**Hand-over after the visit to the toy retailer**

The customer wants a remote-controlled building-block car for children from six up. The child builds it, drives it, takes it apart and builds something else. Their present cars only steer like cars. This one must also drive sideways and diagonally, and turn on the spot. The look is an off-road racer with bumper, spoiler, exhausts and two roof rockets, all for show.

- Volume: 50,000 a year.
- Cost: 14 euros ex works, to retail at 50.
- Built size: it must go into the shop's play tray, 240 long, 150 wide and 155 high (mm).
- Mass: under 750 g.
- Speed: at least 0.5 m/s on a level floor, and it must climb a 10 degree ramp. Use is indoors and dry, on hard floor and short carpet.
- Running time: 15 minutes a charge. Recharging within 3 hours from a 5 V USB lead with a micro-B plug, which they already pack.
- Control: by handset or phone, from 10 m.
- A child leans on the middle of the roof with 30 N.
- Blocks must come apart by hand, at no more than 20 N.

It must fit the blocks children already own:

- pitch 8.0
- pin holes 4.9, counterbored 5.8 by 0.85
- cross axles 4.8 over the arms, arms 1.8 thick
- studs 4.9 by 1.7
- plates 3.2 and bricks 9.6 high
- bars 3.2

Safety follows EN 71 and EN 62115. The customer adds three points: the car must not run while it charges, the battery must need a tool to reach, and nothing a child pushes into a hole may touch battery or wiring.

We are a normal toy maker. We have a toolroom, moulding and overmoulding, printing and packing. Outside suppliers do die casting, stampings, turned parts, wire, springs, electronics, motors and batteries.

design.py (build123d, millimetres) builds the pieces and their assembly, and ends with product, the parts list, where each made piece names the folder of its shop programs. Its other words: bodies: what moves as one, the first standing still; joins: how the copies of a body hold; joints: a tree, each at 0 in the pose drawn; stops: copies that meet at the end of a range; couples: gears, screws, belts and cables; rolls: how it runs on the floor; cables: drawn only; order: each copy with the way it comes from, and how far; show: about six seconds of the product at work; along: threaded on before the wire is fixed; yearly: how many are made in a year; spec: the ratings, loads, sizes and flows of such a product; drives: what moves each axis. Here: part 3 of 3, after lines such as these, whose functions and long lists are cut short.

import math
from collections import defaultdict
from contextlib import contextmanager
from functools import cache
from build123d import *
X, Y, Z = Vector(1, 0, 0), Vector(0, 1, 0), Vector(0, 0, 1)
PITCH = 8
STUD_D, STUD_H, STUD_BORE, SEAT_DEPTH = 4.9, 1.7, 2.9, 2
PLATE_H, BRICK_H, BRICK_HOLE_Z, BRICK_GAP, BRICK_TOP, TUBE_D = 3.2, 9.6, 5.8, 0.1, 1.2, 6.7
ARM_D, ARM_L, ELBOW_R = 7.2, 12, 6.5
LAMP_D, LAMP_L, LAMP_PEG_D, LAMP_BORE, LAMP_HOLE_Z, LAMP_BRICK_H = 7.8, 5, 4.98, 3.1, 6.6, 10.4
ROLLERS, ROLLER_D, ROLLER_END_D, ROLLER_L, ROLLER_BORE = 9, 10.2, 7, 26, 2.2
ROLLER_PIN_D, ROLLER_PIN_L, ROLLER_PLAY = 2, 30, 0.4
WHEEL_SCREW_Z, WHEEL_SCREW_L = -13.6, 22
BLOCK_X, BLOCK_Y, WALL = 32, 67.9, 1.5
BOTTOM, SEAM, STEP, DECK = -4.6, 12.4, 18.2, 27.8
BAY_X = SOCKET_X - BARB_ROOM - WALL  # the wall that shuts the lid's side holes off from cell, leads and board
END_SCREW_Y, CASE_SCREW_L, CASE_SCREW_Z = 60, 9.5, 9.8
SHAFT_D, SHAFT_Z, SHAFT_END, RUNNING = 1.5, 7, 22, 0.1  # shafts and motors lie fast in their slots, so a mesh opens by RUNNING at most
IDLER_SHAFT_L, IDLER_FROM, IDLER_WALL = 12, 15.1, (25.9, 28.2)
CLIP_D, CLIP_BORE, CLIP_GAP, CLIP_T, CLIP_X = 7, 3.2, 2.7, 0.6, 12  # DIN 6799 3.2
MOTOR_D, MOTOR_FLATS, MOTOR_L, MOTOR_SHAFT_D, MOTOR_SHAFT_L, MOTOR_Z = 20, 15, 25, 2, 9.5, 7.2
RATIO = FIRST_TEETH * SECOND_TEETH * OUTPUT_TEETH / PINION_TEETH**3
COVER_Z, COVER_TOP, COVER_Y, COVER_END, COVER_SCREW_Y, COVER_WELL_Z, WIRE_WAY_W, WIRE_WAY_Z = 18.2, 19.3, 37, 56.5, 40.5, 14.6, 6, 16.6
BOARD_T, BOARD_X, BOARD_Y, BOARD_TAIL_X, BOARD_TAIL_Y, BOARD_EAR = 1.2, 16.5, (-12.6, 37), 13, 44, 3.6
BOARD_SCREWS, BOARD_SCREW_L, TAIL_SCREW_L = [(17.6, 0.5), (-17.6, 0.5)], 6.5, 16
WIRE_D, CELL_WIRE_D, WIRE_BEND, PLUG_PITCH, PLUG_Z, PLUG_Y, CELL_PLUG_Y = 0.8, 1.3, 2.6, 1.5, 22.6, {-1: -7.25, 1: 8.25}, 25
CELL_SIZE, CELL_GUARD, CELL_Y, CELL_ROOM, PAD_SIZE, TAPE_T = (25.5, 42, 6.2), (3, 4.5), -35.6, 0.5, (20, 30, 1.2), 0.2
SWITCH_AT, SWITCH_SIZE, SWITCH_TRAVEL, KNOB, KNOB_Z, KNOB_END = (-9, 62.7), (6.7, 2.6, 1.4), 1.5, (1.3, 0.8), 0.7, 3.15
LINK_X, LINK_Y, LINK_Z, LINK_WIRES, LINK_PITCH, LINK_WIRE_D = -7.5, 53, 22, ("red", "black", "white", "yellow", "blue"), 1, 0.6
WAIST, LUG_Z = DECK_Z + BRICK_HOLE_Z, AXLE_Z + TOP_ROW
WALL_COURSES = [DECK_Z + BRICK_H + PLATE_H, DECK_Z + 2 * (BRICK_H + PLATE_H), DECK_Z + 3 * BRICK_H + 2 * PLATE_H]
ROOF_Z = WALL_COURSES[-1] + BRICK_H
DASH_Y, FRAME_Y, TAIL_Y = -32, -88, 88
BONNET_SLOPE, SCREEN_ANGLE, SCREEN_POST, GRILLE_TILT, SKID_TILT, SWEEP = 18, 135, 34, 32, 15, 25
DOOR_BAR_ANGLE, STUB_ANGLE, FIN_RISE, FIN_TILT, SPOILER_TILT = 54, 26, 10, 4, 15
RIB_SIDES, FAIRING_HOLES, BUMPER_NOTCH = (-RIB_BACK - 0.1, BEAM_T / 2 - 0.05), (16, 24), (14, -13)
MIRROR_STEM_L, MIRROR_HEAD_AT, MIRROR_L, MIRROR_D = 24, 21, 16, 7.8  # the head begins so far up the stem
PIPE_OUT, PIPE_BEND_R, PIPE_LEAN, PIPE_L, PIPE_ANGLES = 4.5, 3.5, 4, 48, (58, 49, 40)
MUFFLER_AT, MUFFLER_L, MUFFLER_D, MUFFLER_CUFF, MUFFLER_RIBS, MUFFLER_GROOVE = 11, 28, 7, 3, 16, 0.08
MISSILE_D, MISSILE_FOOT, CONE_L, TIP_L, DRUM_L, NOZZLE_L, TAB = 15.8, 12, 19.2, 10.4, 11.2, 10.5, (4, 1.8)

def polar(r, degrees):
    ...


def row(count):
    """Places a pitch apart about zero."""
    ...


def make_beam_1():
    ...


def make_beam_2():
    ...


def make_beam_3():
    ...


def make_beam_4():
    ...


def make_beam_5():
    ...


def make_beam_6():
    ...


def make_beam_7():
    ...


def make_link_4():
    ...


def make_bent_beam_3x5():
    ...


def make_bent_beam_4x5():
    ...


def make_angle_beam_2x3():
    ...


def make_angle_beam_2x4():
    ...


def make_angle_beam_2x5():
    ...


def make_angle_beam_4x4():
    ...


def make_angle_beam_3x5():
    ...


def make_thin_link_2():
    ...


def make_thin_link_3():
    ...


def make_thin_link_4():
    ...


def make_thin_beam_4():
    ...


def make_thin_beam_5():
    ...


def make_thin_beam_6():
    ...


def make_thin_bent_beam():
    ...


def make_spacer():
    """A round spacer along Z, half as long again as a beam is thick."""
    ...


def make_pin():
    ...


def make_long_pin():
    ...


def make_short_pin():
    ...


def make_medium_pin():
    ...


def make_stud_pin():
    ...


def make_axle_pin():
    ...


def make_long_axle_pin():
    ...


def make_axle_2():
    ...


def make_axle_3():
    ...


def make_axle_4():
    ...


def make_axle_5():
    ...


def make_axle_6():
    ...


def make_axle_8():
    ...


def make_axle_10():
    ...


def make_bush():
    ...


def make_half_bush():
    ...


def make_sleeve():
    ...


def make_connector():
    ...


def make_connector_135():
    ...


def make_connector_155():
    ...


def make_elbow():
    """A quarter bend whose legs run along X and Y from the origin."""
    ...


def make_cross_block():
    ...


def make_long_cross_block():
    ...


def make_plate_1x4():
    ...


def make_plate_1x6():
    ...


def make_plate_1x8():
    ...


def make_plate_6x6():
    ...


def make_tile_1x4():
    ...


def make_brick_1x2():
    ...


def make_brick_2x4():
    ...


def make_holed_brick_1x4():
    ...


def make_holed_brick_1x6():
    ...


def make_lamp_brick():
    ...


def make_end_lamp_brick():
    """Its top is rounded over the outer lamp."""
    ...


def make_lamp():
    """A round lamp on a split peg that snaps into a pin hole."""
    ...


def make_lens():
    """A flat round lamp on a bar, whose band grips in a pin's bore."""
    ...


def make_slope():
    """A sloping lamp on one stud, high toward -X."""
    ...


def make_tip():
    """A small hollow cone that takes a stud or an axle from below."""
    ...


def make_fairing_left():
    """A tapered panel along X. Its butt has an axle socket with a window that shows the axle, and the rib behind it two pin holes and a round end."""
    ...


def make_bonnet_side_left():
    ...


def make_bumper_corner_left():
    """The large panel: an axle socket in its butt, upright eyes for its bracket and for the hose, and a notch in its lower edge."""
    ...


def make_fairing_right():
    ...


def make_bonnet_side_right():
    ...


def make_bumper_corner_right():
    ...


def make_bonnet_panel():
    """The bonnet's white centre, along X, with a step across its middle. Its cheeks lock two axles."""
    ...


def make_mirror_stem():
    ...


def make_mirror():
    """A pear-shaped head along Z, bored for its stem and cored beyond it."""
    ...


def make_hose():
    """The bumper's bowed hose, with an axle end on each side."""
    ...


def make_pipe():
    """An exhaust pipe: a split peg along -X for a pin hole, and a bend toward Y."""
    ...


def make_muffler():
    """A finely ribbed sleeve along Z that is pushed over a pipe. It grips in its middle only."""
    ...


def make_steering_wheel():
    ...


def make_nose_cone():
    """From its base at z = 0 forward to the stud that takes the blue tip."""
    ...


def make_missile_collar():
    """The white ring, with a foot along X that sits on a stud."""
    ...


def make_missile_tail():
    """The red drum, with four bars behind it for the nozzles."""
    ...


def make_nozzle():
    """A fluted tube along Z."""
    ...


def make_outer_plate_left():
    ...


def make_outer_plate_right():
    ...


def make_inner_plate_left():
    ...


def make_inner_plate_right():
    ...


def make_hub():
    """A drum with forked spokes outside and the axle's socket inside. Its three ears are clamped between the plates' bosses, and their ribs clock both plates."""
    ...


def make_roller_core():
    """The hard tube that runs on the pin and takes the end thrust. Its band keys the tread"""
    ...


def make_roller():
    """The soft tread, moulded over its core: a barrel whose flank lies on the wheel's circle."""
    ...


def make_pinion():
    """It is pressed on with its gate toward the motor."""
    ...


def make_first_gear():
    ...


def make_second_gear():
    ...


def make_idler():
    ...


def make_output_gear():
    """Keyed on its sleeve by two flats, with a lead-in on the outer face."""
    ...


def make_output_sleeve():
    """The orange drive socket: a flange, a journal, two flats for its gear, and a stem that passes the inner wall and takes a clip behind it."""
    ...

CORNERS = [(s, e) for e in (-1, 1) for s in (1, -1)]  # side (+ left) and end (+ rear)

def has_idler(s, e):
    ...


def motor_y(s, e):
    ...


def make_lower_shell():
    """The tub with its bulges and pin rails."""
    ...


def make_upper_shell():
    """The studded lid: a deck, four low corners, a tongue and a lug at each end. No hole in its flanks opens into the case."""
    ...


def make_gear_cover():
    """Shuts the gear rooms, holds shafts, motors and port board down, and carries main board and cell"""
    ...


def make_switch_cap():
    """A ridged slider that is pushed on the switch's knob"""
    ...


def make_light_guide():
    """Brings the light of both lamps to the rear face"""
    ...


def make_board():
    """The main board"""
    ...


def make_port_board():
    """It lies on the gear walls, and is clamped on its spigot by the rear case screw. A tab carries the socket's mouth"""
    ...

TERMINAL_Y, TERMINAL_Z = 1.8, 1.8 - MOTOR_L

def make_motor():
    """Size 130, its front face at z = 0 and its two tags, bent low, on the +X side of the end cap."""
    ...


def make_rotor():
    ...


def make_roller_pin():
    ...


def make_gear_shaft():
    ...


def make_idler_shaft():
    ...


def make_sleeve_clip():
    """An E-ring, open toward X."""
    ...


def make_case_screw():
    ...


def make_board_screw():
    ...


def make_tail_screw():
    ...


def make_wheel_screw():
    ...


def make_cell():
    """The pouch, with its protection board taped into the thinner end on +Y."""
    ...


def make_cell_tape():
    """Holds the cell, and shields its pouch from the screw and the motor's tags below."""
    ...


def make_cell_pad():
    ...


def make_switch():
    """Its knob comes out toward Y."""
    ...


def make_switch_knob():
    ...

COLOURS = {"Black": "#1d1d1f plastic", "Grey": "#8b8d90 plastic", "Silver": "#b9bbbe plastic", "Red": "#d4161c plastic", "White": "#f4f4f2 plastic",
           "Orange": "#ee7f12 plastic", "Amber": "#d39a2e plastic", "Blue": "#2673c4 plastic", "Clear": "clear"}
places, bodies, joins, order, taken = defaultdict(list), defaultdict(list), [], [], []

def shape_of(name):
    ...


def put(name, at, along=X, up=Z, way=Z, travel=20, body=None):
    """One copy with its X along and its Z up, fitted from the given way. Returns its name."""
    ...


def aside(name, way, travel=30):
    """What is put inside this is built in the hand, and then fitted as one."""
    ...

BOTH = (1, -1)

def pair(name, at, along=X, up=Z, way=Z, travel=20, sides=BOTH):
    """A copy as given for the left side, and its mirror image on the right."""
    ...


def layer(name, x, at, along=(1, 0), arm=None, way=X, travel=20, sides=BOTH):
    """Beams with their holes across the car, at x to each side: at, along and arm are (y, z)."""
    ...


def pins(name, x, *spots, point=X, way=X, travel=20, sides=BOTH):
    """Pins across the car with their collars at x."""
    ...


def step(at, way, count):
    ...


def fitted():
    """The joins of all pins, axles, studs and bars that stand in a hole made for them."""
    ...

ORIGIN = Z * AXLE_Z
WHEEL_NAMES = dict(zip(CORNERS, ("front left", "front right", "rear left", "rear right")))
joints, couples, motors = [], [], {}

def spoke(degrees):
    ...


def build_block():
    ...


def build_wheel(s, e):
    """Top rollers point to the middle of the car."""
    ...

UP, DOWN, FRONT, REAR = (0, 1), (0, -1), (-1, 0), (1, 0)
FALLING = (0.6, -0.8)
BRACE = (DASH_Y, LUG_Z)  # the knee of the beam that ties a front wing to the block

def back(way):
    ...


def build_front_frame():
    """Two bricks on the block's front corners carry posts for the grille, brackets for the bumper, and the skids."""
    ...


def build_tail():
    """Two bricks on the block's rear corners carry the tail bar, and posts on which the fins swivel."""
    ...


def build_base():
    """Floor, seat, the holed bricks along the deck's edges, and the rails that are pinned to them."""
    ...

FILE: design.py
def build_bonnet():
    """Bonnet, nose and screen hang on one line of pins across the dash."""
    dash, ahead, normal, post = Vector(0, DASH_Y, WAIST + 2 * PITCH), spoke(180 + BONNET_SLOPE), spoke(90 + BONNET_SLOPE), spoke(180 + BONNET_SLOPE - SCREEN_ANGLE)

    def spot(x, along, above=0):
        return dash + X * x + ahead * along + normal * above

    with aside("bonnet", normal + ahead):
        put("White bonnet panel", spot(0, 20), ahead, normal)
        put("Black axle 8", spot(0, 16), ahead, X, X, 45)
        put("Black axle 4", spot(0, 32), ahead, X, X, 45)
        with aside("nose", ahead):
            put("White link 4", spot(0, 40), ahead, X)
            for name, along in (("Black axle 4", 40), ("Black axle 4", 48), ("Black axle 4", 56), ("Red axle 2", 64)):
                put(name, spot(0, along), ahead, X, X, 25)
            pair("Silver thin link 3", spot(6, 40), ahead, X, X)
            pair("Red half bush", spot(6, 64), ahead, X, X)
        with aside("left stripe", X):
            put("Black beam 7", spot(12, 0), ahead, X)
            put("Black pin", spot(8, 0), ahead, X, -X)
            put("Black connector", spot(4, 0), Y, X, -X)
        with aside("right stripe", -X):
            put("Black beam 7", spot(-12, 0), ahead, X)
            put("Black axle pin", spot(-8, 0), ahead, X, X)
            put("Red bush", spot(-4, 0), ahead, X, X)
        pair("Black pin", spot(16, 8), ahead, X, X)
        pair("Silver beam 3", spot(20, 0), ahead, X, X)
        pair("Silver cross block", spot(28, 16), -ahead, normal, X)
        for name, y in (("Black axle 3", 16), ("Black bush", 16), ("Black steering wheel", 24)):
            put(name, dash + Vector(4, y), Z, Y, Y)
    pair("Black long pin", spot(32, 0), ahead, -X, X)
    for s in BOTH:
        with aside(f"screen foot {s:+}", X * s):
            pair("Black connector 135", spot(36, 0), ahead, ahead.cross(post), sides=(s,))
            pair("Black axle 2", spot(36, ARM_L), X, ahead, ahead, sides=(s,))
            pair("Black bonnet side left", spot(36, ARM_L), ahead, normal, ahead, sides=(s,))
    pair("White fairing left", spot(8, 56), X, normal, X)
    pair("Red axle 3", spot(36, 0) + post * (SCREEN_POST / 2), X, post, post)
    bar = dash + post * SCREEN_POST
    with aside("screen", post):
        put("Black axle 8", bar, post, X)
        put("Black sleeve", bar, post, X, X, 45)
        pair("Red bush", bar + X * 12, post, X, X, 30)
        pair("Black bush", bar + X * 20, post, X, X)
        pair("Black elbow", bar + X * 36, -X, X.cross(post), X)
    reach = 8 + math.sqrt((5 * PITCH) ** 2 - PITCH**2)
    pair("Black short pin", spot(28, 8, 4), ahead, normal, normal)
    with aside("red frame", normal):
        put("Red thin beam 6", spot(-20, reach, 10), X, normal)
        put("Red thin beam 4", spot(-12, reach, 6), X, normal, -normal)
        pair("Amber lamp", spot(4, reach, 12), X, normal, normal)
        pair("Red thin beam 6", spot(28, 8, 6), spot(20, reach) - spot(28, 8), normal, -normal)
        pair("Black pin", spot(20, reach, 4), ahead, normal, -normal)
        pair("White cross block", spot(20, reach - PITCH), ahead, normal, -normal)


def build_cab():
    """Walls, roof, light bar, spoiler and missiles."""
    for course, z in enumerate(WALL_COURSES):
        if course < 2:
            pair("Black plate 1x6", (20, 32, z - PLATE_H), Y)
        pair("Black brick 1x2", (20, 16, z), Y)
        pair(*(("Black holed brick 1x6", (20, 48, z)) if course == 1 else ("Black holed brick 1x4", (20, 40, z))), Y)
    put("Black plate 6x6", (0, 16, ROOF_Z))
    for k, name in enumerate(("Black plate 1x6", "Black plate 1x6", "Red plate 1x8")):
        put(name, (0, 60, WALL_COURSES[-1] + PLATE_H * k))
    pair("Amber slope", (28, 60, ROOF_Z))
    roof = ROOF_Z + PLATE_H
    for k in range(2):
        put("Black plate 1x6", (0, -4, roof + PLATE_H * k))
    pair("Black plate 1x4", (20, 16, roof), Y)
    pair("Black tile 1x4", (20, 16, roof + PLATE_H), Y)
    for y in (4, 12, 20, 28):
        put("Red plate 1x4", (0, y, roof))
    put("Black tile 1x4", (0, 36, roof))
    bar = roof + 2 * PLATE_H
    put("Grey lamp brick", (0, -4, bar))
    pair("Black end lamp brick", (16, -4, bar))
    for name, x in (("Blue lamp", 4), ("Amber lamp", 12), ("Amber lamp", 20)):
        pair(name, (x, -8, bar + LAMP_HOLE_Z), Z, -Y, -Y, 9)
    for y in (44, 52):
        put("Black plate 1x6", (0, y, ROOF_Z))
    butt, aft = Vector(8, 44, roof + LAMP_HOLE_Z), spoke(-SPOILER_TILT)
    with aside("spoiler", Z):
        pair("White lamp brick", (4, 48, roof), Y)
        pair("Red axle pin", butt, aft, X, X)
        pair("White fairing right", butt, X, X.cross(aft), X)
        for x in FAIRING_HOLES:
            pair("Black stud pin", butt + X * x - aft * 4, X, -aft, -aft)
    put("Grey brick 2x4", (0, 8, roof + PLATE_H))
    for s in BOTH:
        front = Vector(s * 12, 8, roof + PLATE_H + BRICK_H + MISSILE_FOOT)
        with aside(f"missile {s:+}", Z):
            put("White missile collar", front, -Z, Y)
            put("Black axle 5", front + Y * (2 * DRUM_L - 20), -Z, Y, Y, 40)
            put("Red nose cone", front, -Z, Y, -Y, 22)
            put("Blue tip", front - Y * CONE_L, -Z, -Y, -Y)
            put("Red missile tail", front + Y * DRUM_L, -Z, Y, Y)
            for x in row(2):
                for z in row(2):
                    put("Amber nozzle", front + Vector(x, 2 * DRUM_L, z), -Z, Y, Y)


def apex(a, to_a, b, to_b):
    """The point (y, z) at these distances from a and from b that lies below the line between them."""
    base = math.dist(a, b)
    turn = math.atan2(b[1] - a[1], b[0] - a[0]) - math.acos((to_a**2 + base**2 - to_b**2) / (2 * to_a * base))
    return a[0] + to_a * math.cos(turn), a[1] + to_a * math.sin(turn)


def heading(a, b):
    return polar(1, math.degrees(math.atan2(b[1] - a[1], b[0] - a[0])))


def build_sides():
    """Wings and sills: a layer of full beams, faced with thin ones. Under each front wing a cross block is the chin that carries the headlamp."""
    rear, tail = (40, WAIST), (72, WAIST)
    knee, toe = step(BRACE, FALLING, -2), step(BRACE, FALLING, 2)
    heel, nose = apex(toe, 5 * PITCH, rear, 5 * PITCH), step(knee, FRONT, 4)
    sill, rising, chin = heading(toe, heel), heading(heel, rear), step(nose, DOWN, 1)
    lamp = Vector(48, *step(chin, FRONT, 1)) + Z * 4
    pins("Black pin", 40, (64, WAIST), (24, WAIST + PITCH))
    layer("Grey beam 3", 44, step(rear, REAR, 1))
    pins("Black short pin", 48, step(rear, REAR, 2))
    for s in BOTH:
        with aside(f"side frame {s:+}", X * s):
            side = dict(sides=(s,))
            layer("Grey beam 5", 44, rear, back(rising), **side)
            pins("Black pin", 40, step(heel, rising, 1), step(heel, rising, 2), way=-X, **side)
            layer("Grey beam 3", 36, step(heel, rising, 1), rising, way=-X, **side)
            pins("Black medium pin", 48, rear, **side)
            pins("Black short pin", 48, step(heel, rising, 3), **side)
            layer("Grey thin beam 6", 50, heel, rising, **side)
            pins("Black short pin", 48, heel, way=-X, **side)
            layer("Grey beam 6", 44, toe, sill, way=-X, **side)
            pins("Black short pin", 48, toe, step(toe, sill, 2), step(toe, sill, 3), **side)
            layer("Grey thin link 4", 50, step(toe, sill, 1), sill, **side)
            layer("Grey thin beam 5", 50, toe, back(FALLING), **side)
            pins("Black short pin", 48, step(toe, FALLING, -1), way=-X, **side)
            pins("Black medium pin", 48, BRACE, step(BRACE, FALLING, -1), way=-X, **side)
            layer("Grey bent beam 4x5", 44, knee, FRONT, FALLING, -X, **side)
            pins("Black medium pin", 48, step(nose, REAR, 1), step(nose, REAR, 2), **side)
            layer("Grey beam 2", 36, step(nose, REAR, 1), way=-X, **side)
            pins("Black axle pin", 48, nose, **side)
            layer("Grey thin link 4", 50, nose, **side)
            pins("Grey axle 2", 44, step(nose, REAR, 3), **side)
            with aside(f"chin {s:+}", X * s):
                pair("Grey cross block", (48, *chin), -Y, Z, **side)
                pins("Black axle 2", 48, chin, **side)
                pair("Grey half bush", (42, *chin), Y, X, -X, **side)
                layer("Grey thin link 2", 54, chin, UP, **side)
                pair("Grey stud pin", lamp, **side)
                pair("Amber slope", lamp, -Y, **side)
    for s in BOTH:
        with aside(f"rear wing {s:+}", X * s):
            side = dict(sides=(s,))
            layer("Grey thin bent beam", 50, tail, FRONT, FALLING, **side)
            pins("Black short pin", 48, tail, step(tail, FALLING, 2), way=-X, **side)
            layer("Grey beam 4", 44, tail, FALLING, way=-X, **side)
            pair("Black axle 3", (40, 48, WAIST), Y, X, X, 30, **side)


def build_doors():
    """Three courses on two upright axles, with a white cap above and a lamp below; in front of them a slanted fairing that carries the mirror."""
    post, pivot, along, ahead = Vector(44, -8, WAIST), Vector(52, -16, WAIST), spoke(DOOR_BAR_ANGLE), spoke(DOOR_BAR_ANGLE + 90)
    lamp = post + Vector(4, PITCH, -20)
    for s in BOTH:
        with aside(f"door {s:+}", X * s):
            side = dict(sides=(s,))
            pair("Black long cross block", post, -Y, X, **side)
            pair("Black axle 4", post, Y, **side)
            pair("Grey beam 5", post + Vector(0, -8, -8), Y, Z, -Z, **side)
            pair("Black pin", post + Vector(0, 8, -4), Y, -Z, Z, 25, **side)
            pair("Black beam 4", post + Y * 8, Y, **side)
            pair("Black axle 5", post + Vector(0, 16, -4), Y, Z, Z, 45, **side)
            pair("Grey thin link 3", post - Z * 14, Y, Z, -Z, **side)
            pair("Grey cross block", lamp + Vector(-4, PITCH), -Y, X, -Z, **side)
            pair("Grey stud pin", lamp, Y, X, X, **side)
            pair("Orange lens", lamp + X * STUD_H, Y, X, X, **side)
            for y in (0, 16):
                pair("Red half bush", post + Vector(0, y, 6), Y, **side)
            with aside(f"door cap {s:+}", Z):
                for z in (10, 14):
                    pair("White thin link 3", post + Z * z, Y, **side)
                pair("Black short pin", post + Vector(0, PITCH, PITCH), Y, -Z, -Z, **side)
    pair("Grey long axle pin", pivot - X * 4, along, X, X, 25)
    for y in (DASH_Y + PITCH, 24):
        pair("Grey spacer", (44, y, WAIST + PITCH), Y, X, X)
    collar = pivot + along * PITCH - ahead * 4
    for s in BOTH:
        with aside(f"door bar {s:+}", X * s):
            side = dict(sides=(s,))
            pair("Black cross block", pivot, along, ahead, **side)
            pair("Black pin", collar, X, ahead, -ahead, **side)
            pair("Black fairing right", collar - ahead * 4 + along * FAIRING_HOLES[0], -along, X, -ahead, **side)
            pair("Orange mirror stem", collar, X, ahead, ahead, **side)
            pair("Amber mirror", collar + ahead * MIRROR_HEAD_AT, X, ahead, ahead, **side)


def build_rear():
    """Roof fins on their posts, side lamps, stubs and exhausts."""
    low, middle, high = (z + BRICK_HOLE_Z for z in WALL_COURSES)
    pins("Black long pin", 24, (40, low), (48, middle), (40, high), (48, high))
    pins("Black pin", 24, (32, low), (48, low))
    pins("Grey axle pin", 24, (40, middle))
    foot, fin = Vector(28, 32, low), Vector(28, 32, low + 4 * PITCH)
    for s in BOTH:
        side = dict(sides=(s,))
        with aside(f"roof fin {s:+}", X * s):
            pair("Black connector", foot, Z, X, **side)
            pair("Grey axle 3", foot + Z * 16, **side)
            pair("Red bush", foot + Z * 16, **side)
            pair("Grey connector", fin, -Z, Y, **side)
            pair("Black axle pin", fin - Y * 4, X, -Y, -Y, **side)
            pair("Grey fairing right", fin - Y * 4, -Y, Z, -Y, **side)
    layer("Grey beam 5", 28, (40, low))
    pair("Black bush", (28, 40, middle), Y, X, X)
    pins("Black pin", 32, (72, low))
    for x in (28, 36):
        layer("Black beam 2", x, (40, high))
    layer("Black beam 1", 28, (48, middle))
    way, root = spoke(STUB_ANGLE), Vector(36, 48, middle)
    for s in BOTH:
        with aside(f"stub {s:+}", X * s):
            pair("Grey connector", root, way, X, sides=(s,))
            pair("Black axle pin", root + way * ARM_L, X, -way, way, sides=(s,))
            pair("Black spacer", root + way * (ARM_L + 4), X, way, way, sides=(s,))
    layer("Grey beam 5", 36, (40, low))
    for y in (40, 48):
        pair("Blue lens", (40, y, high), Y, X, X)
    for k, angle in reversed(list(enumerate(PIPE_ANGLES))):
        root, way = Vector(40, 48 + PITCH * k, low), spoke(angle)
        leg = X * math.sin(math.radians(PIPE_LEAN)) + way * math.cos(math.radians(PIPE_LEAN))
        for s in BOTH:
            with aside(f"exhaust {k + 1} {s:+}", X * s):
                pair("Black pipe", root, X, X.cross(way), sides=(s,))
                pair("Black muffler", root + X * PIPE_OUT + leg * MUFFLER_AT, X.cross(way), leg, leg, 36, (s,))


build_block()
build_front_frame()
build_tail()
build_base()
build_bonnet()
build_cab()
build_sides()
build_doors()
build_rear()
for corner in CORNERS:
    build_wheel(*corner)


def copies(name, piece):
    return [place * piece for place in places[name]]


if __name__ == "__main__":
    assembly = Compound(children=[
        *copies("Silver lower shell", make_lower_shell()),  # Silver lower shell
        *copies("Gear shaft", make_gear_shaft()),  # Gear shaft
        *copies("White second gear", make_second_gear()),  # White second gear
        *copies("White first gear", make_first_gear()),  # White first gear
        *copies("Idler shaft", make_idler_shaft()),  # Idler shaft
        *copies("White idler", make_idler()),  # White idler
        *copies("White output gear", make_output_gear()),  # White output gear
        *copies("Motor", make_motor()),  # Motor
        *copies("Rotor", make_rotor()),  # Rotor
        *copies("White pinion", make_pinion()),  # White pinion
        *copies("Orange output sleeve", make_output_sleeve()),  # Orange output sleeve
        *copies("Sleeve clip", make_sleeve_clip()),  # Sleeve clip
        *copies("Port board", make_port_board()),  # Port board
        *copies("Switch", make_switch()),  # Switch
        *copies("Switch knob", make_switch_knob()),  # Switch knob
        *copies("Black switch cap", make_switch_cap()),  # Black switch cap
        *copies("Clear light guide", make_light_guide()),  # Clear light guide
        *copies("Black gear cover", make_gear_cover()),  # Black gear cover
        *copies("Case screw", make_case_screw()),  # Case screw
        *copies("Board", make_board()),  # Board
        *copies("Tail screw", make_tail_screw()),  # Tail screw
        *copies("Board screw", make_board_screw()),  # Board screw
        *copies("Cell tape", make_cell_tape()),  # Cell tape
        *copies("Cell", make_cell()),  # Cell
        *copies("Cell pad", make_cell_pad()),  # Cell pad
        *copies("Silver upper shell", make_upper_shell()),  # Silver upper shell
        *copies("Black long pin", make_long_pin()),  # Black long pin
        *copies("Black beam 2", make_beam_2()),  # Black beam 2
        *copies("Black angle beam 2x5", make_angle_beam_2x5()),  # Black angle beam 2x5
        *copies("Black cross block", make_cross_block()),  # Black cross block
        *copies("Black axle 10", make_axle_10()),  # Black axle 10
        *copies("Black long cross block", make_long_cross_block()),  # Black long cross block
        *copies("Black axle 8", make_axle_8()),  # Black axle 8
        *copies("Black pin", make_pin()),  # Black pin
        *copies("Grey angle beam 2x4", make_angle_beam_2x4()),  # Grey angle beam 2x4
        *copies("Black bush", make_bush()),  # Black bush
        *copies("Black axle pin", make_axle_pin()),  # Black axle pin
        *copies("Black thin link 2", make_thin_link_2()),  # Black thin link 2
        *copies("Black holed brick 1x4", make_holed_brick_1x4()),  # Black holed brick 1x4
        *copies("Black angle beam 4x4", make_angle_beam_4x4()),  # Black angle beam 4x4
        *copies("Black beam 3", make_beam_3()),  # Black beam 3
        *copies("White fairing left", make_fairing_left()),  # White fairing left
        *copies("White fairing right", make_fairing_right()),  # White fairing right
        *copies("Black axle 2", make_axle_2()),  # Black axle 2
        *copies("Black connector 155", make_connector_155()),  # Black connector 155
        *copies("White bumper corner left", make_bumper_corner_left()),  # White bumper corner left
        *copies("White bumper corner right", make_bumper_corner_right()),  # White bumper corner right
        *copies("Red axle 2", make_axle_2()),  # Red axle 2
        *copies("Red elbow", make_elbow()),  # Red elbow
        *copies("Red hose", make_hose()),  # Red hose
        *copies("Grey connector", make_connector()),  # Grey connector
        *copies("Black half bush", make_half_bush()),  # Black half bush
        *copies("Black axle 4", make_axle_4()),  # Black axle 4
        *copies("Black sleeve", make_sleeve()),  # Black sleeve
        *copies("Amber tip", make_tip()),  # Amber tip
        *copies("Black angle beam 3x5", make_angle_beam_3x5()),  # Black angle beam 3x5
        *copies("Grey fairing right", make_fairing_right()),  # Grey fairing right
        *copies("Grey fairing left", make_fairing_left()),  # Grey fairing left
        *copies("Black axle 6", make_axle_6()),  # Black axle 6
        *copies("Black tile 1x4", make_tile_1x4()),  # Black tile 1x4
        *copies("Red angle beam 3x5", make_angle_beam_3x5()),  # Red angle beam 3x5
        *copies("Black short pin", make_short_pin()),  # Black short pin
        *copies("Black thin link 3", make_thin_link_3()),  # Black thin link 3
        *copies("Black holed brick 1x6", make_holed_brick_1x6()),  # Black holed brick 1x6
        *copies("Grey angle beam 2x3", make_angle_beam_2x3()),  # Grey angle beam 2x3
        *copies("Grey beam 5", make_beam_5()),  # Grey beam 5
        *copies("Grey bent beam 3x5", make_bent_beam_3x5()),  # Grey bent beam 3x5

        *copies("White bonnet panel", make_bonnet_panel()),  # White bonnet panel
        *copies("White link 4", make_link_4()),  # White link 4
        *copies("Silver thin link 3", make_thin_link_3()),  # Silver thin link 3
        *copies("Red half bush", make_half_bush()),  # Red half bush
        *copies("Black beam 7", make_beam_7()),  # Black beam 7
        *copies("Black connector", make_connector()),  # Black connector
        *copies("Red bush", make_bush()),  # Red bush
        *copies("Silver beam 3", make_beam_3()),  # Silver beam 3
        *copies("Silver cross block", make_cross_block()),  # Silver cross block
        *copies("Black axle 3", make_axle_3()),  # Black axle 3
        *copies("Black steering wheel", make_steering_wheel()),  # Black steering wheel
        *copies("Black connector 135", make_connector_135()),  # Black connector 135
        *copies("Black bonnet side left", make_bonnet_side_left()),  # Black bonnet side left
        *copies("Black bonnet side right", make_bonnet_side_right()),  # Black bonnet side right
        *copies("Red axle 3", make_axle_3()),  # Red axle 3
        *copies("Black elbow", make_elbow()),  # Black elbow
        *copies("Red thin beam 6", make_thin_beam_6()),  # Red thin beam 6
        *copies("Red thin beam 4", make_thin_beam_4()),  # Red thin beam 4
        *copies("Amber lamp", make_lamp()),  # Amber lamp
        *copies("White cross block", make_cross_block()),  # White cross block
        *copies("Black plate 1x6", make_plate_1x6()),  # Black plate 1x6
        *copies("Black brick 1x2", make_brick_1x2()),  # Black brick 1x2
        *copies("Black plate 6x6", make_plate_6x6()),  # Black plate 6x6
        *copies("Red plate 1x8", make_plate_1x8()),  # Red plate 1x8
        *copies("Amber slope", make_slope()),  # Amber slope
        *copies("Black plate 1x4", make_plate_1x4()),  # Black plate 1x4
        *copies("Red plate 1x4", make_plate_1x4()),  # Red plate 1x4
        *copies("Grey lamp brick", make_lamp_brick()),  # Grey lamp brick
        *copies("Black end lamp brick", make_end_lamp_brick()),  # Black end lamp brick
        *copies("Blue lamp", make_lamp()),  # Blue lamp
        *copies("White lamp brick", make_lamp_brick()),  # White lamp brick
        *copies("Red axle pin", make_axle_pin()),  # Red axle pin
        *copies("Black stud pin", make_stud_pin()),  # Black stud pin
        *copies("Grey brick 2x4", make_brick_2x4()),  # Grey brick 2x4
        *copies("White missile collar", make_missile_collar()),  # White missile collar
        *copies("Black axle 5", make_axle_5()),  # Black axle 5
        *copies("Red nose cone", make_nose_cone()),  # Red nose cone
        *copies("Blue tip", make_tip()),  # Blue tip
        *copies("Red missile tail", make_missile_tail()),  # Red missile tail
        *copies("Amber nozzle", make_nozzle()),  # Amber nozzle
        *copies("Grey beam 3", make_beam_3()),  # Grey beam 3
        *copies("Black medium pin", make_medium_pin()),  # Black medium pin
        *copies("Grey thin beam 6", make_thin_beam_6()),  # Grey thin beam 6
        *copies("Grey beam 6", make_beam_6()),  # Grey beam 6
        *copies("Grey thin link 4", make_thin_link_4()),  # Grey thin link 4
        *copies("Grey thin beam 5", make_thin_beam_5()),  # Grey thin beam 5
        *copies("Grey bent beam 4x5", make_bent_beam_4x5()),  # Grey bent beam 4x5
        *copies("Grey beam 2", make_beam_2()),  # Grey beam 2
        *copies("Grey axle 2", make_axle_2()),  # Grey axle 2
        *copies("Grey cross block", make_cross_block()),  # Grey cross block
        *copies("Grey half bush", make_half_bush()),  # Grey half bush
        *copies("Grey thin link 2", make_thin_link_2()),  # Grey thin link 2
        *copies("Grey stud pin", make_stud_pin()),  # Grey stud pin
        *copies("Grey thin bent beam", make_thin_bent_beam()),  # Grey thin bent beam
        *copies("Grey beam 4", make_beam_4()),  # Grey beam 4
        *copies("Black beam 4", make_beam_4()),  # Black beam 4
        *copies("Grey thin link 3", make_thin_link_3()),  # Grey thin link 3
        *copies("Orange lens", make_lens()),  # Orange lens
        *copies("White thin link 3", make_thin_link_3()),  # White thin link 3
        *copies("Grey long axle pin", make_long_axle_pin()),  # Grey long axle pin
        *copies("Grey spacer", make_spacer()),  # Grey spacer
        *copies("Black fairing right", make_fairing_right()),  # Black fairing right
        *copies("Orange mirror stem", make_mirror_stem()),  # Orange mirror stem
        *copies("Amber mirror", make_mirror()),  # Amber mirror
        *copies("Black fairing left", make_fairing_left()),  # Black fairing left
        *copies("Grey axle pin", make_axle_pin()),  # Grey axle pin
        *copies("Grey axle 3", make_axle_3()),  # Grey axle 3
        *copies("Black beam 1", make_beam_1()),  # Black beam 1
        *copies("Black spacer", make_spacer()),  # Black spacer
        *copies("Blue lens", make_lens()),  # Blue lens
        *copies("Black pipe", make_pipe()),  # Black pipe
        *copies("Black muffler", make_muffler()),  # Black muffler
        *copies("Red outer plate left", make_outer_plate_left()),  # Red outer plate left
        *copies("Black hub", make_hub()),  # Black hub
        *copies("Roller pin", make_roller_pin()),  # Roller pin
        *copies("Black roller core", make_roller_core()),  # Black roller core
        *copies("Black roller", make_roller()),  # Black roller
        *copies("Red inner plate left", make_inner_plate_left()),  # Red inner plate left
        *copies("Wheel screw", make_wheel_screw()),  # Wheel screw
        *copies("Red outer plate right", make_outer_plate_right()),  # Red outer plate right
        *copies("Red inner plate right", make_inner_plate_right()),  # Red inner plate right
    ])

BOUGHT = {
    "Motor": {"bought": "brushed DC motor, size 130, 3.7 V, 11000 rpm, 1 A and 2.7 mN m stalled, with a knurled shaft and 100 nF across its tags", "finish": "zinc steel", "grams": 16},
    "Rotor": {"bought": "brushed DC motor, size 130, 3.7 V, 11000 rpm, 1 A and 2.7 mN m stalled, with a knurled shaft and 100 nF across its tags", "finish": "steel", "grams": 0.8},
    "Cell": {"bought": "lithium polymer cell 602540, 3.7 V 600 mAh 15C, with a protection circuit that reads its own thermistor", "finish": "aluminium", "grams": 14},
    "Cell tape": {"bought": "double-sided polyester tape 25 x 40 x 0.2", "material": "PET", "finish": "white plastic", "grams": 0.25},
    "Cell pad": {"bought": "self-adhesive foam pad 20 x 30 x 1.2", "material": "foam", "finish": "black plastic"},
    "Switch": {"bought": "slide switch PCM12, 0.3 A 6 V, with detent", "finish": "zinc steel", "grams": 0.08},
    "Switch knob": {"bought": "slide switch PCM12, 0.3 A 6 V, with detent", "finish": "black plastic", "grams": 0.01},
    "Sleeve clip": {"bought": f"DIN6799 {CLIP_BORE}"},
    "Roller pin": {"bought": f"ISO2338 {ROLLER_PIN_D}x{ROLLER_PIN_L}"},
    "Gear shaft": {"bought": f"ground steel shaft {SHAFT_D} x {2 * SHAFT_END}", "material": "steel C45", "finish": "steel"},
    "Idler shaft": {"bought": f"ground steel shaft {SHAFT_D} x {IDLER_SHAFT_L}", "material": "steel C45", "finish": "steel"},
    "Case screw": {"bought": f"TAPPING 2.2x{CASE_SCREW_L}"}, "Board screw": {"bought": f"TAPPING 2.2x{BOARD_SCREW_L}"}, "Tail screw": {"bought": f"TAPPING 2.2x{TAIL_SCREW_L}"},
    "Wheel screw": {"bought": f"TAPPING 2.2x{WHEEL_SCREW_L}"},
}


def material_of(shape):
    """Acetal where a piece springs or runs."""
    if shape.endswith(("pin", "gear", "pinion", "idler", "output_sleeve", "pipe", "mirror_stem")) or shape.startswith("axle"):
        return "acetal (POM)"
    return {"roller": "TPE", "roller_core": "PP", "hose": "PP", "board": "FR4", "port_board": "FR4", "light_guide": "PC"}.get(shape, "ABS")


def piece(name):
    return BOUGHT.get(name) or {"folder": shape_of(name), "material": material_of(shape_of(name)), "finish": COLOURS.get(name.split()[0], "green plastic")}


MOTOR_RPM, MOTOR_STALL, GEAR_EFFICIENCY = 11000, 0.0027, 0.7
STALL_SHARE = 0.82  # of the cell's volts, left after fuse, bridge and shunt when all four motors stall
WHEEL_STALL = MOTOR_STALL * STALL_SHARE * RATIO * GEAR_EFFICIENCY


def lead(colour, *points, d=WIRE_D):
    return {"d": d, "finish": f"{colour} rubber", "through": [["frame", list(ORIGIN + Vector(at)), list(Vector(way).normalized())] for at, way in points]}


def motor_lead(s, e, pole):
    """From a tag out along the cover's wire way, and up round the board's edge into its plug."""
    out = -s
    y, plug_y = motor_y(s, e) + pole * TERMINAL_Y * (1 if has_idler(s, e) else -1), PLUG_Y[e] + pole * PLUG_PITCH / 2
    start = ((out * (0.2 - TERMINAL_Z - MOTOR_L / 2), y, MOTOR_Z + MOTOR_D / 2 + 0.45), X * out)
    if has_idler(s, e):
        low, bend = PLUG_Z - 2 * WIRE_BEND, BOARD_X + 2
        way = [((out * bend, plug_y, low), X * out), ((out * (bend + WIRE_BEND), plug_y, low + WIRE_BEND), Z), ((out * bend, plug_y, PLUG_Z), X * s)]
    else:
        x = BOARD_X + 4.4 - e * pole * PLUG_PITCH / 2
        way = [((out * 14, y, start[0][2]), X * out), ((out * (x - 2.2), y, COVER_TOP + 0.2), (out, 0, 1)), ((out * x, y - e * 4.5, PLUG_Z), Y * -e),
               ((out * x, plug_y + e * 3.2, PLUG_Z), Y * -e), ((out * (x - 3.2), plug_y, PLUG_Z), X * s)]
    return lead("red" if pole > 0 else "black", start, *way, ((out * BOARD_X, plug_y, PLUG_Z), X * s))


def cell_lead(pole):
    """From the protection board along the lid's wall, over the motors' leads, to its plug."""
    x, y, plug_y, high = 1.5 - BAY_X - pole * CELL_WIRE_D / 2, CELL_Y + (CELL_SIZE[1] - CELL_GUARD[0] - pole * CELL_WIRE_D) / 2, CELL_PLUG_Y + pole, DECK - WALL - 1
    return lead("red" if pole > 0 else "black", ((-CELL_SIZE[0] / 2, y, PLUG_Z), -X), ((x + 4.2, y, high - 1), (-1, 0, 0.4)), ((x, y + 4.5, high), Y), ((x, plug_y - 12, high), Y),
                ((x, plug_y - 4.4, PLUG_Z), (0, 1, -0.3)), ((0.3 - BOARD_X, plug_y, PLUG_Z - 0.8), X), d=CELL_WIRE_D)


def link_lead(k):
    """From the port board's upright plug through the cover's notch, and forward into the main board's."""
    x = LINK_X + LINK_PITCH * (k - len(LINK_WIRES) // 2)
    return lead(LINK_WIRES[k], ((x, LINK_Y, SEAM + 4.3), Z), ((x, LINK_Y, LINK_Z - 3), Z), ((x, LINK_Y - 3, LINK_Z), -Y), ((x, BOARD_TAIL_Y, LINK_Z), -Y), d=LINK_WIRE_D)


# Rails: VM, 3.7 V from the cell through a resettable fuse against shorts, 3.3 A with all four motors stalled; ON, 50 mA, behind a MOSFET that the
#   slide switch turns on, for the gate driver and for +2V5, which feeds the radio module and its lamp; VBUS, 5 V 0.29 A from the USB socket, for the charger and its lamp.
#   The switch takes that MOSFET's gate to VBUS, which a resistor pulls down, so the car stays off while it is charged.
# Motors, 0.82 A stalled: a bridge of two AO3401A and two AO3400A each (4 A), switched by the gate driver U4, by two leads of 28 AWG with a keyed plug (J2 to J5).
#   The radio module reads a 0.2 ohm shunt under each bridge, and cuts a motor that draws over 0.6 A for 0.5 s. Its watchdog halts the gate driver.
# The cell: two leads of 22 AWG with a latching plug (J1). The port board: five leads of 30 AWG with keyed plugs (J6): VBUS, ground, switch, charge lamp, radio lamp.
# There are no brakes or encoders. With the switch off or the driver halted, resistors hold the gates low, and the bridges short the motors and draw nothing.
cables = [motor_lead(*corner, pole) for corner in CORNERS for pole in BOTH] + [cell_lead(pole) for pole in BOTH] + [link_lead(k) for k in range(len(LINK_WIRES))]

product = {
    "name": "Mecanum building-block car",
    "yearly": 50000,
    "pieces": {name: piece(name) for name in places},
    "bodies": {"frame": [], **bodies},
    "joins": joins + fitted(),  # among the blocks, "press" is a friction fit that a hand parts again
    "joints": joints,
    "couples": couples,
    "stops": [{"joint": "switch", "at": at, "between": ["Switch knob-1", "Switch-1"]} for at in (0, SWITCH_TRAVEL)],
    # "speed" is the free speed; at "rated" a wheel makes three quarters of it
    "drives": [{"joint": f"{name} wheel", "by": list(motors[corner]), "rated": round(WHEEL_STALL / 4, 3), "peak": round(WHEEL_STALL, 3), "speed": round(MOTOR_RPM * 6 / RATIO), "brake": False}
               for corner, name in WHEEL_NAMES.items()],
    "rolls": {"along": [0, -1, 0], "wheels": [[f"{name} wheel", *[bodies[f"{name} roller {k + 1}"][1] for k in range(ROLLERS)]] for name in WHEEL_NAMES.values()]},
    "cables": cables,
    "order": order,
    "show": [{"move": {"roll": 400}, "seconds": 2.5}, {"move": {"roll": -150}, "seconds": 2.5}, {"move": {"roll": 0}, "seconds": 1}],
    "spec": {"grams": 650, "volts": 3.7, "run_hours": 0.25},
}
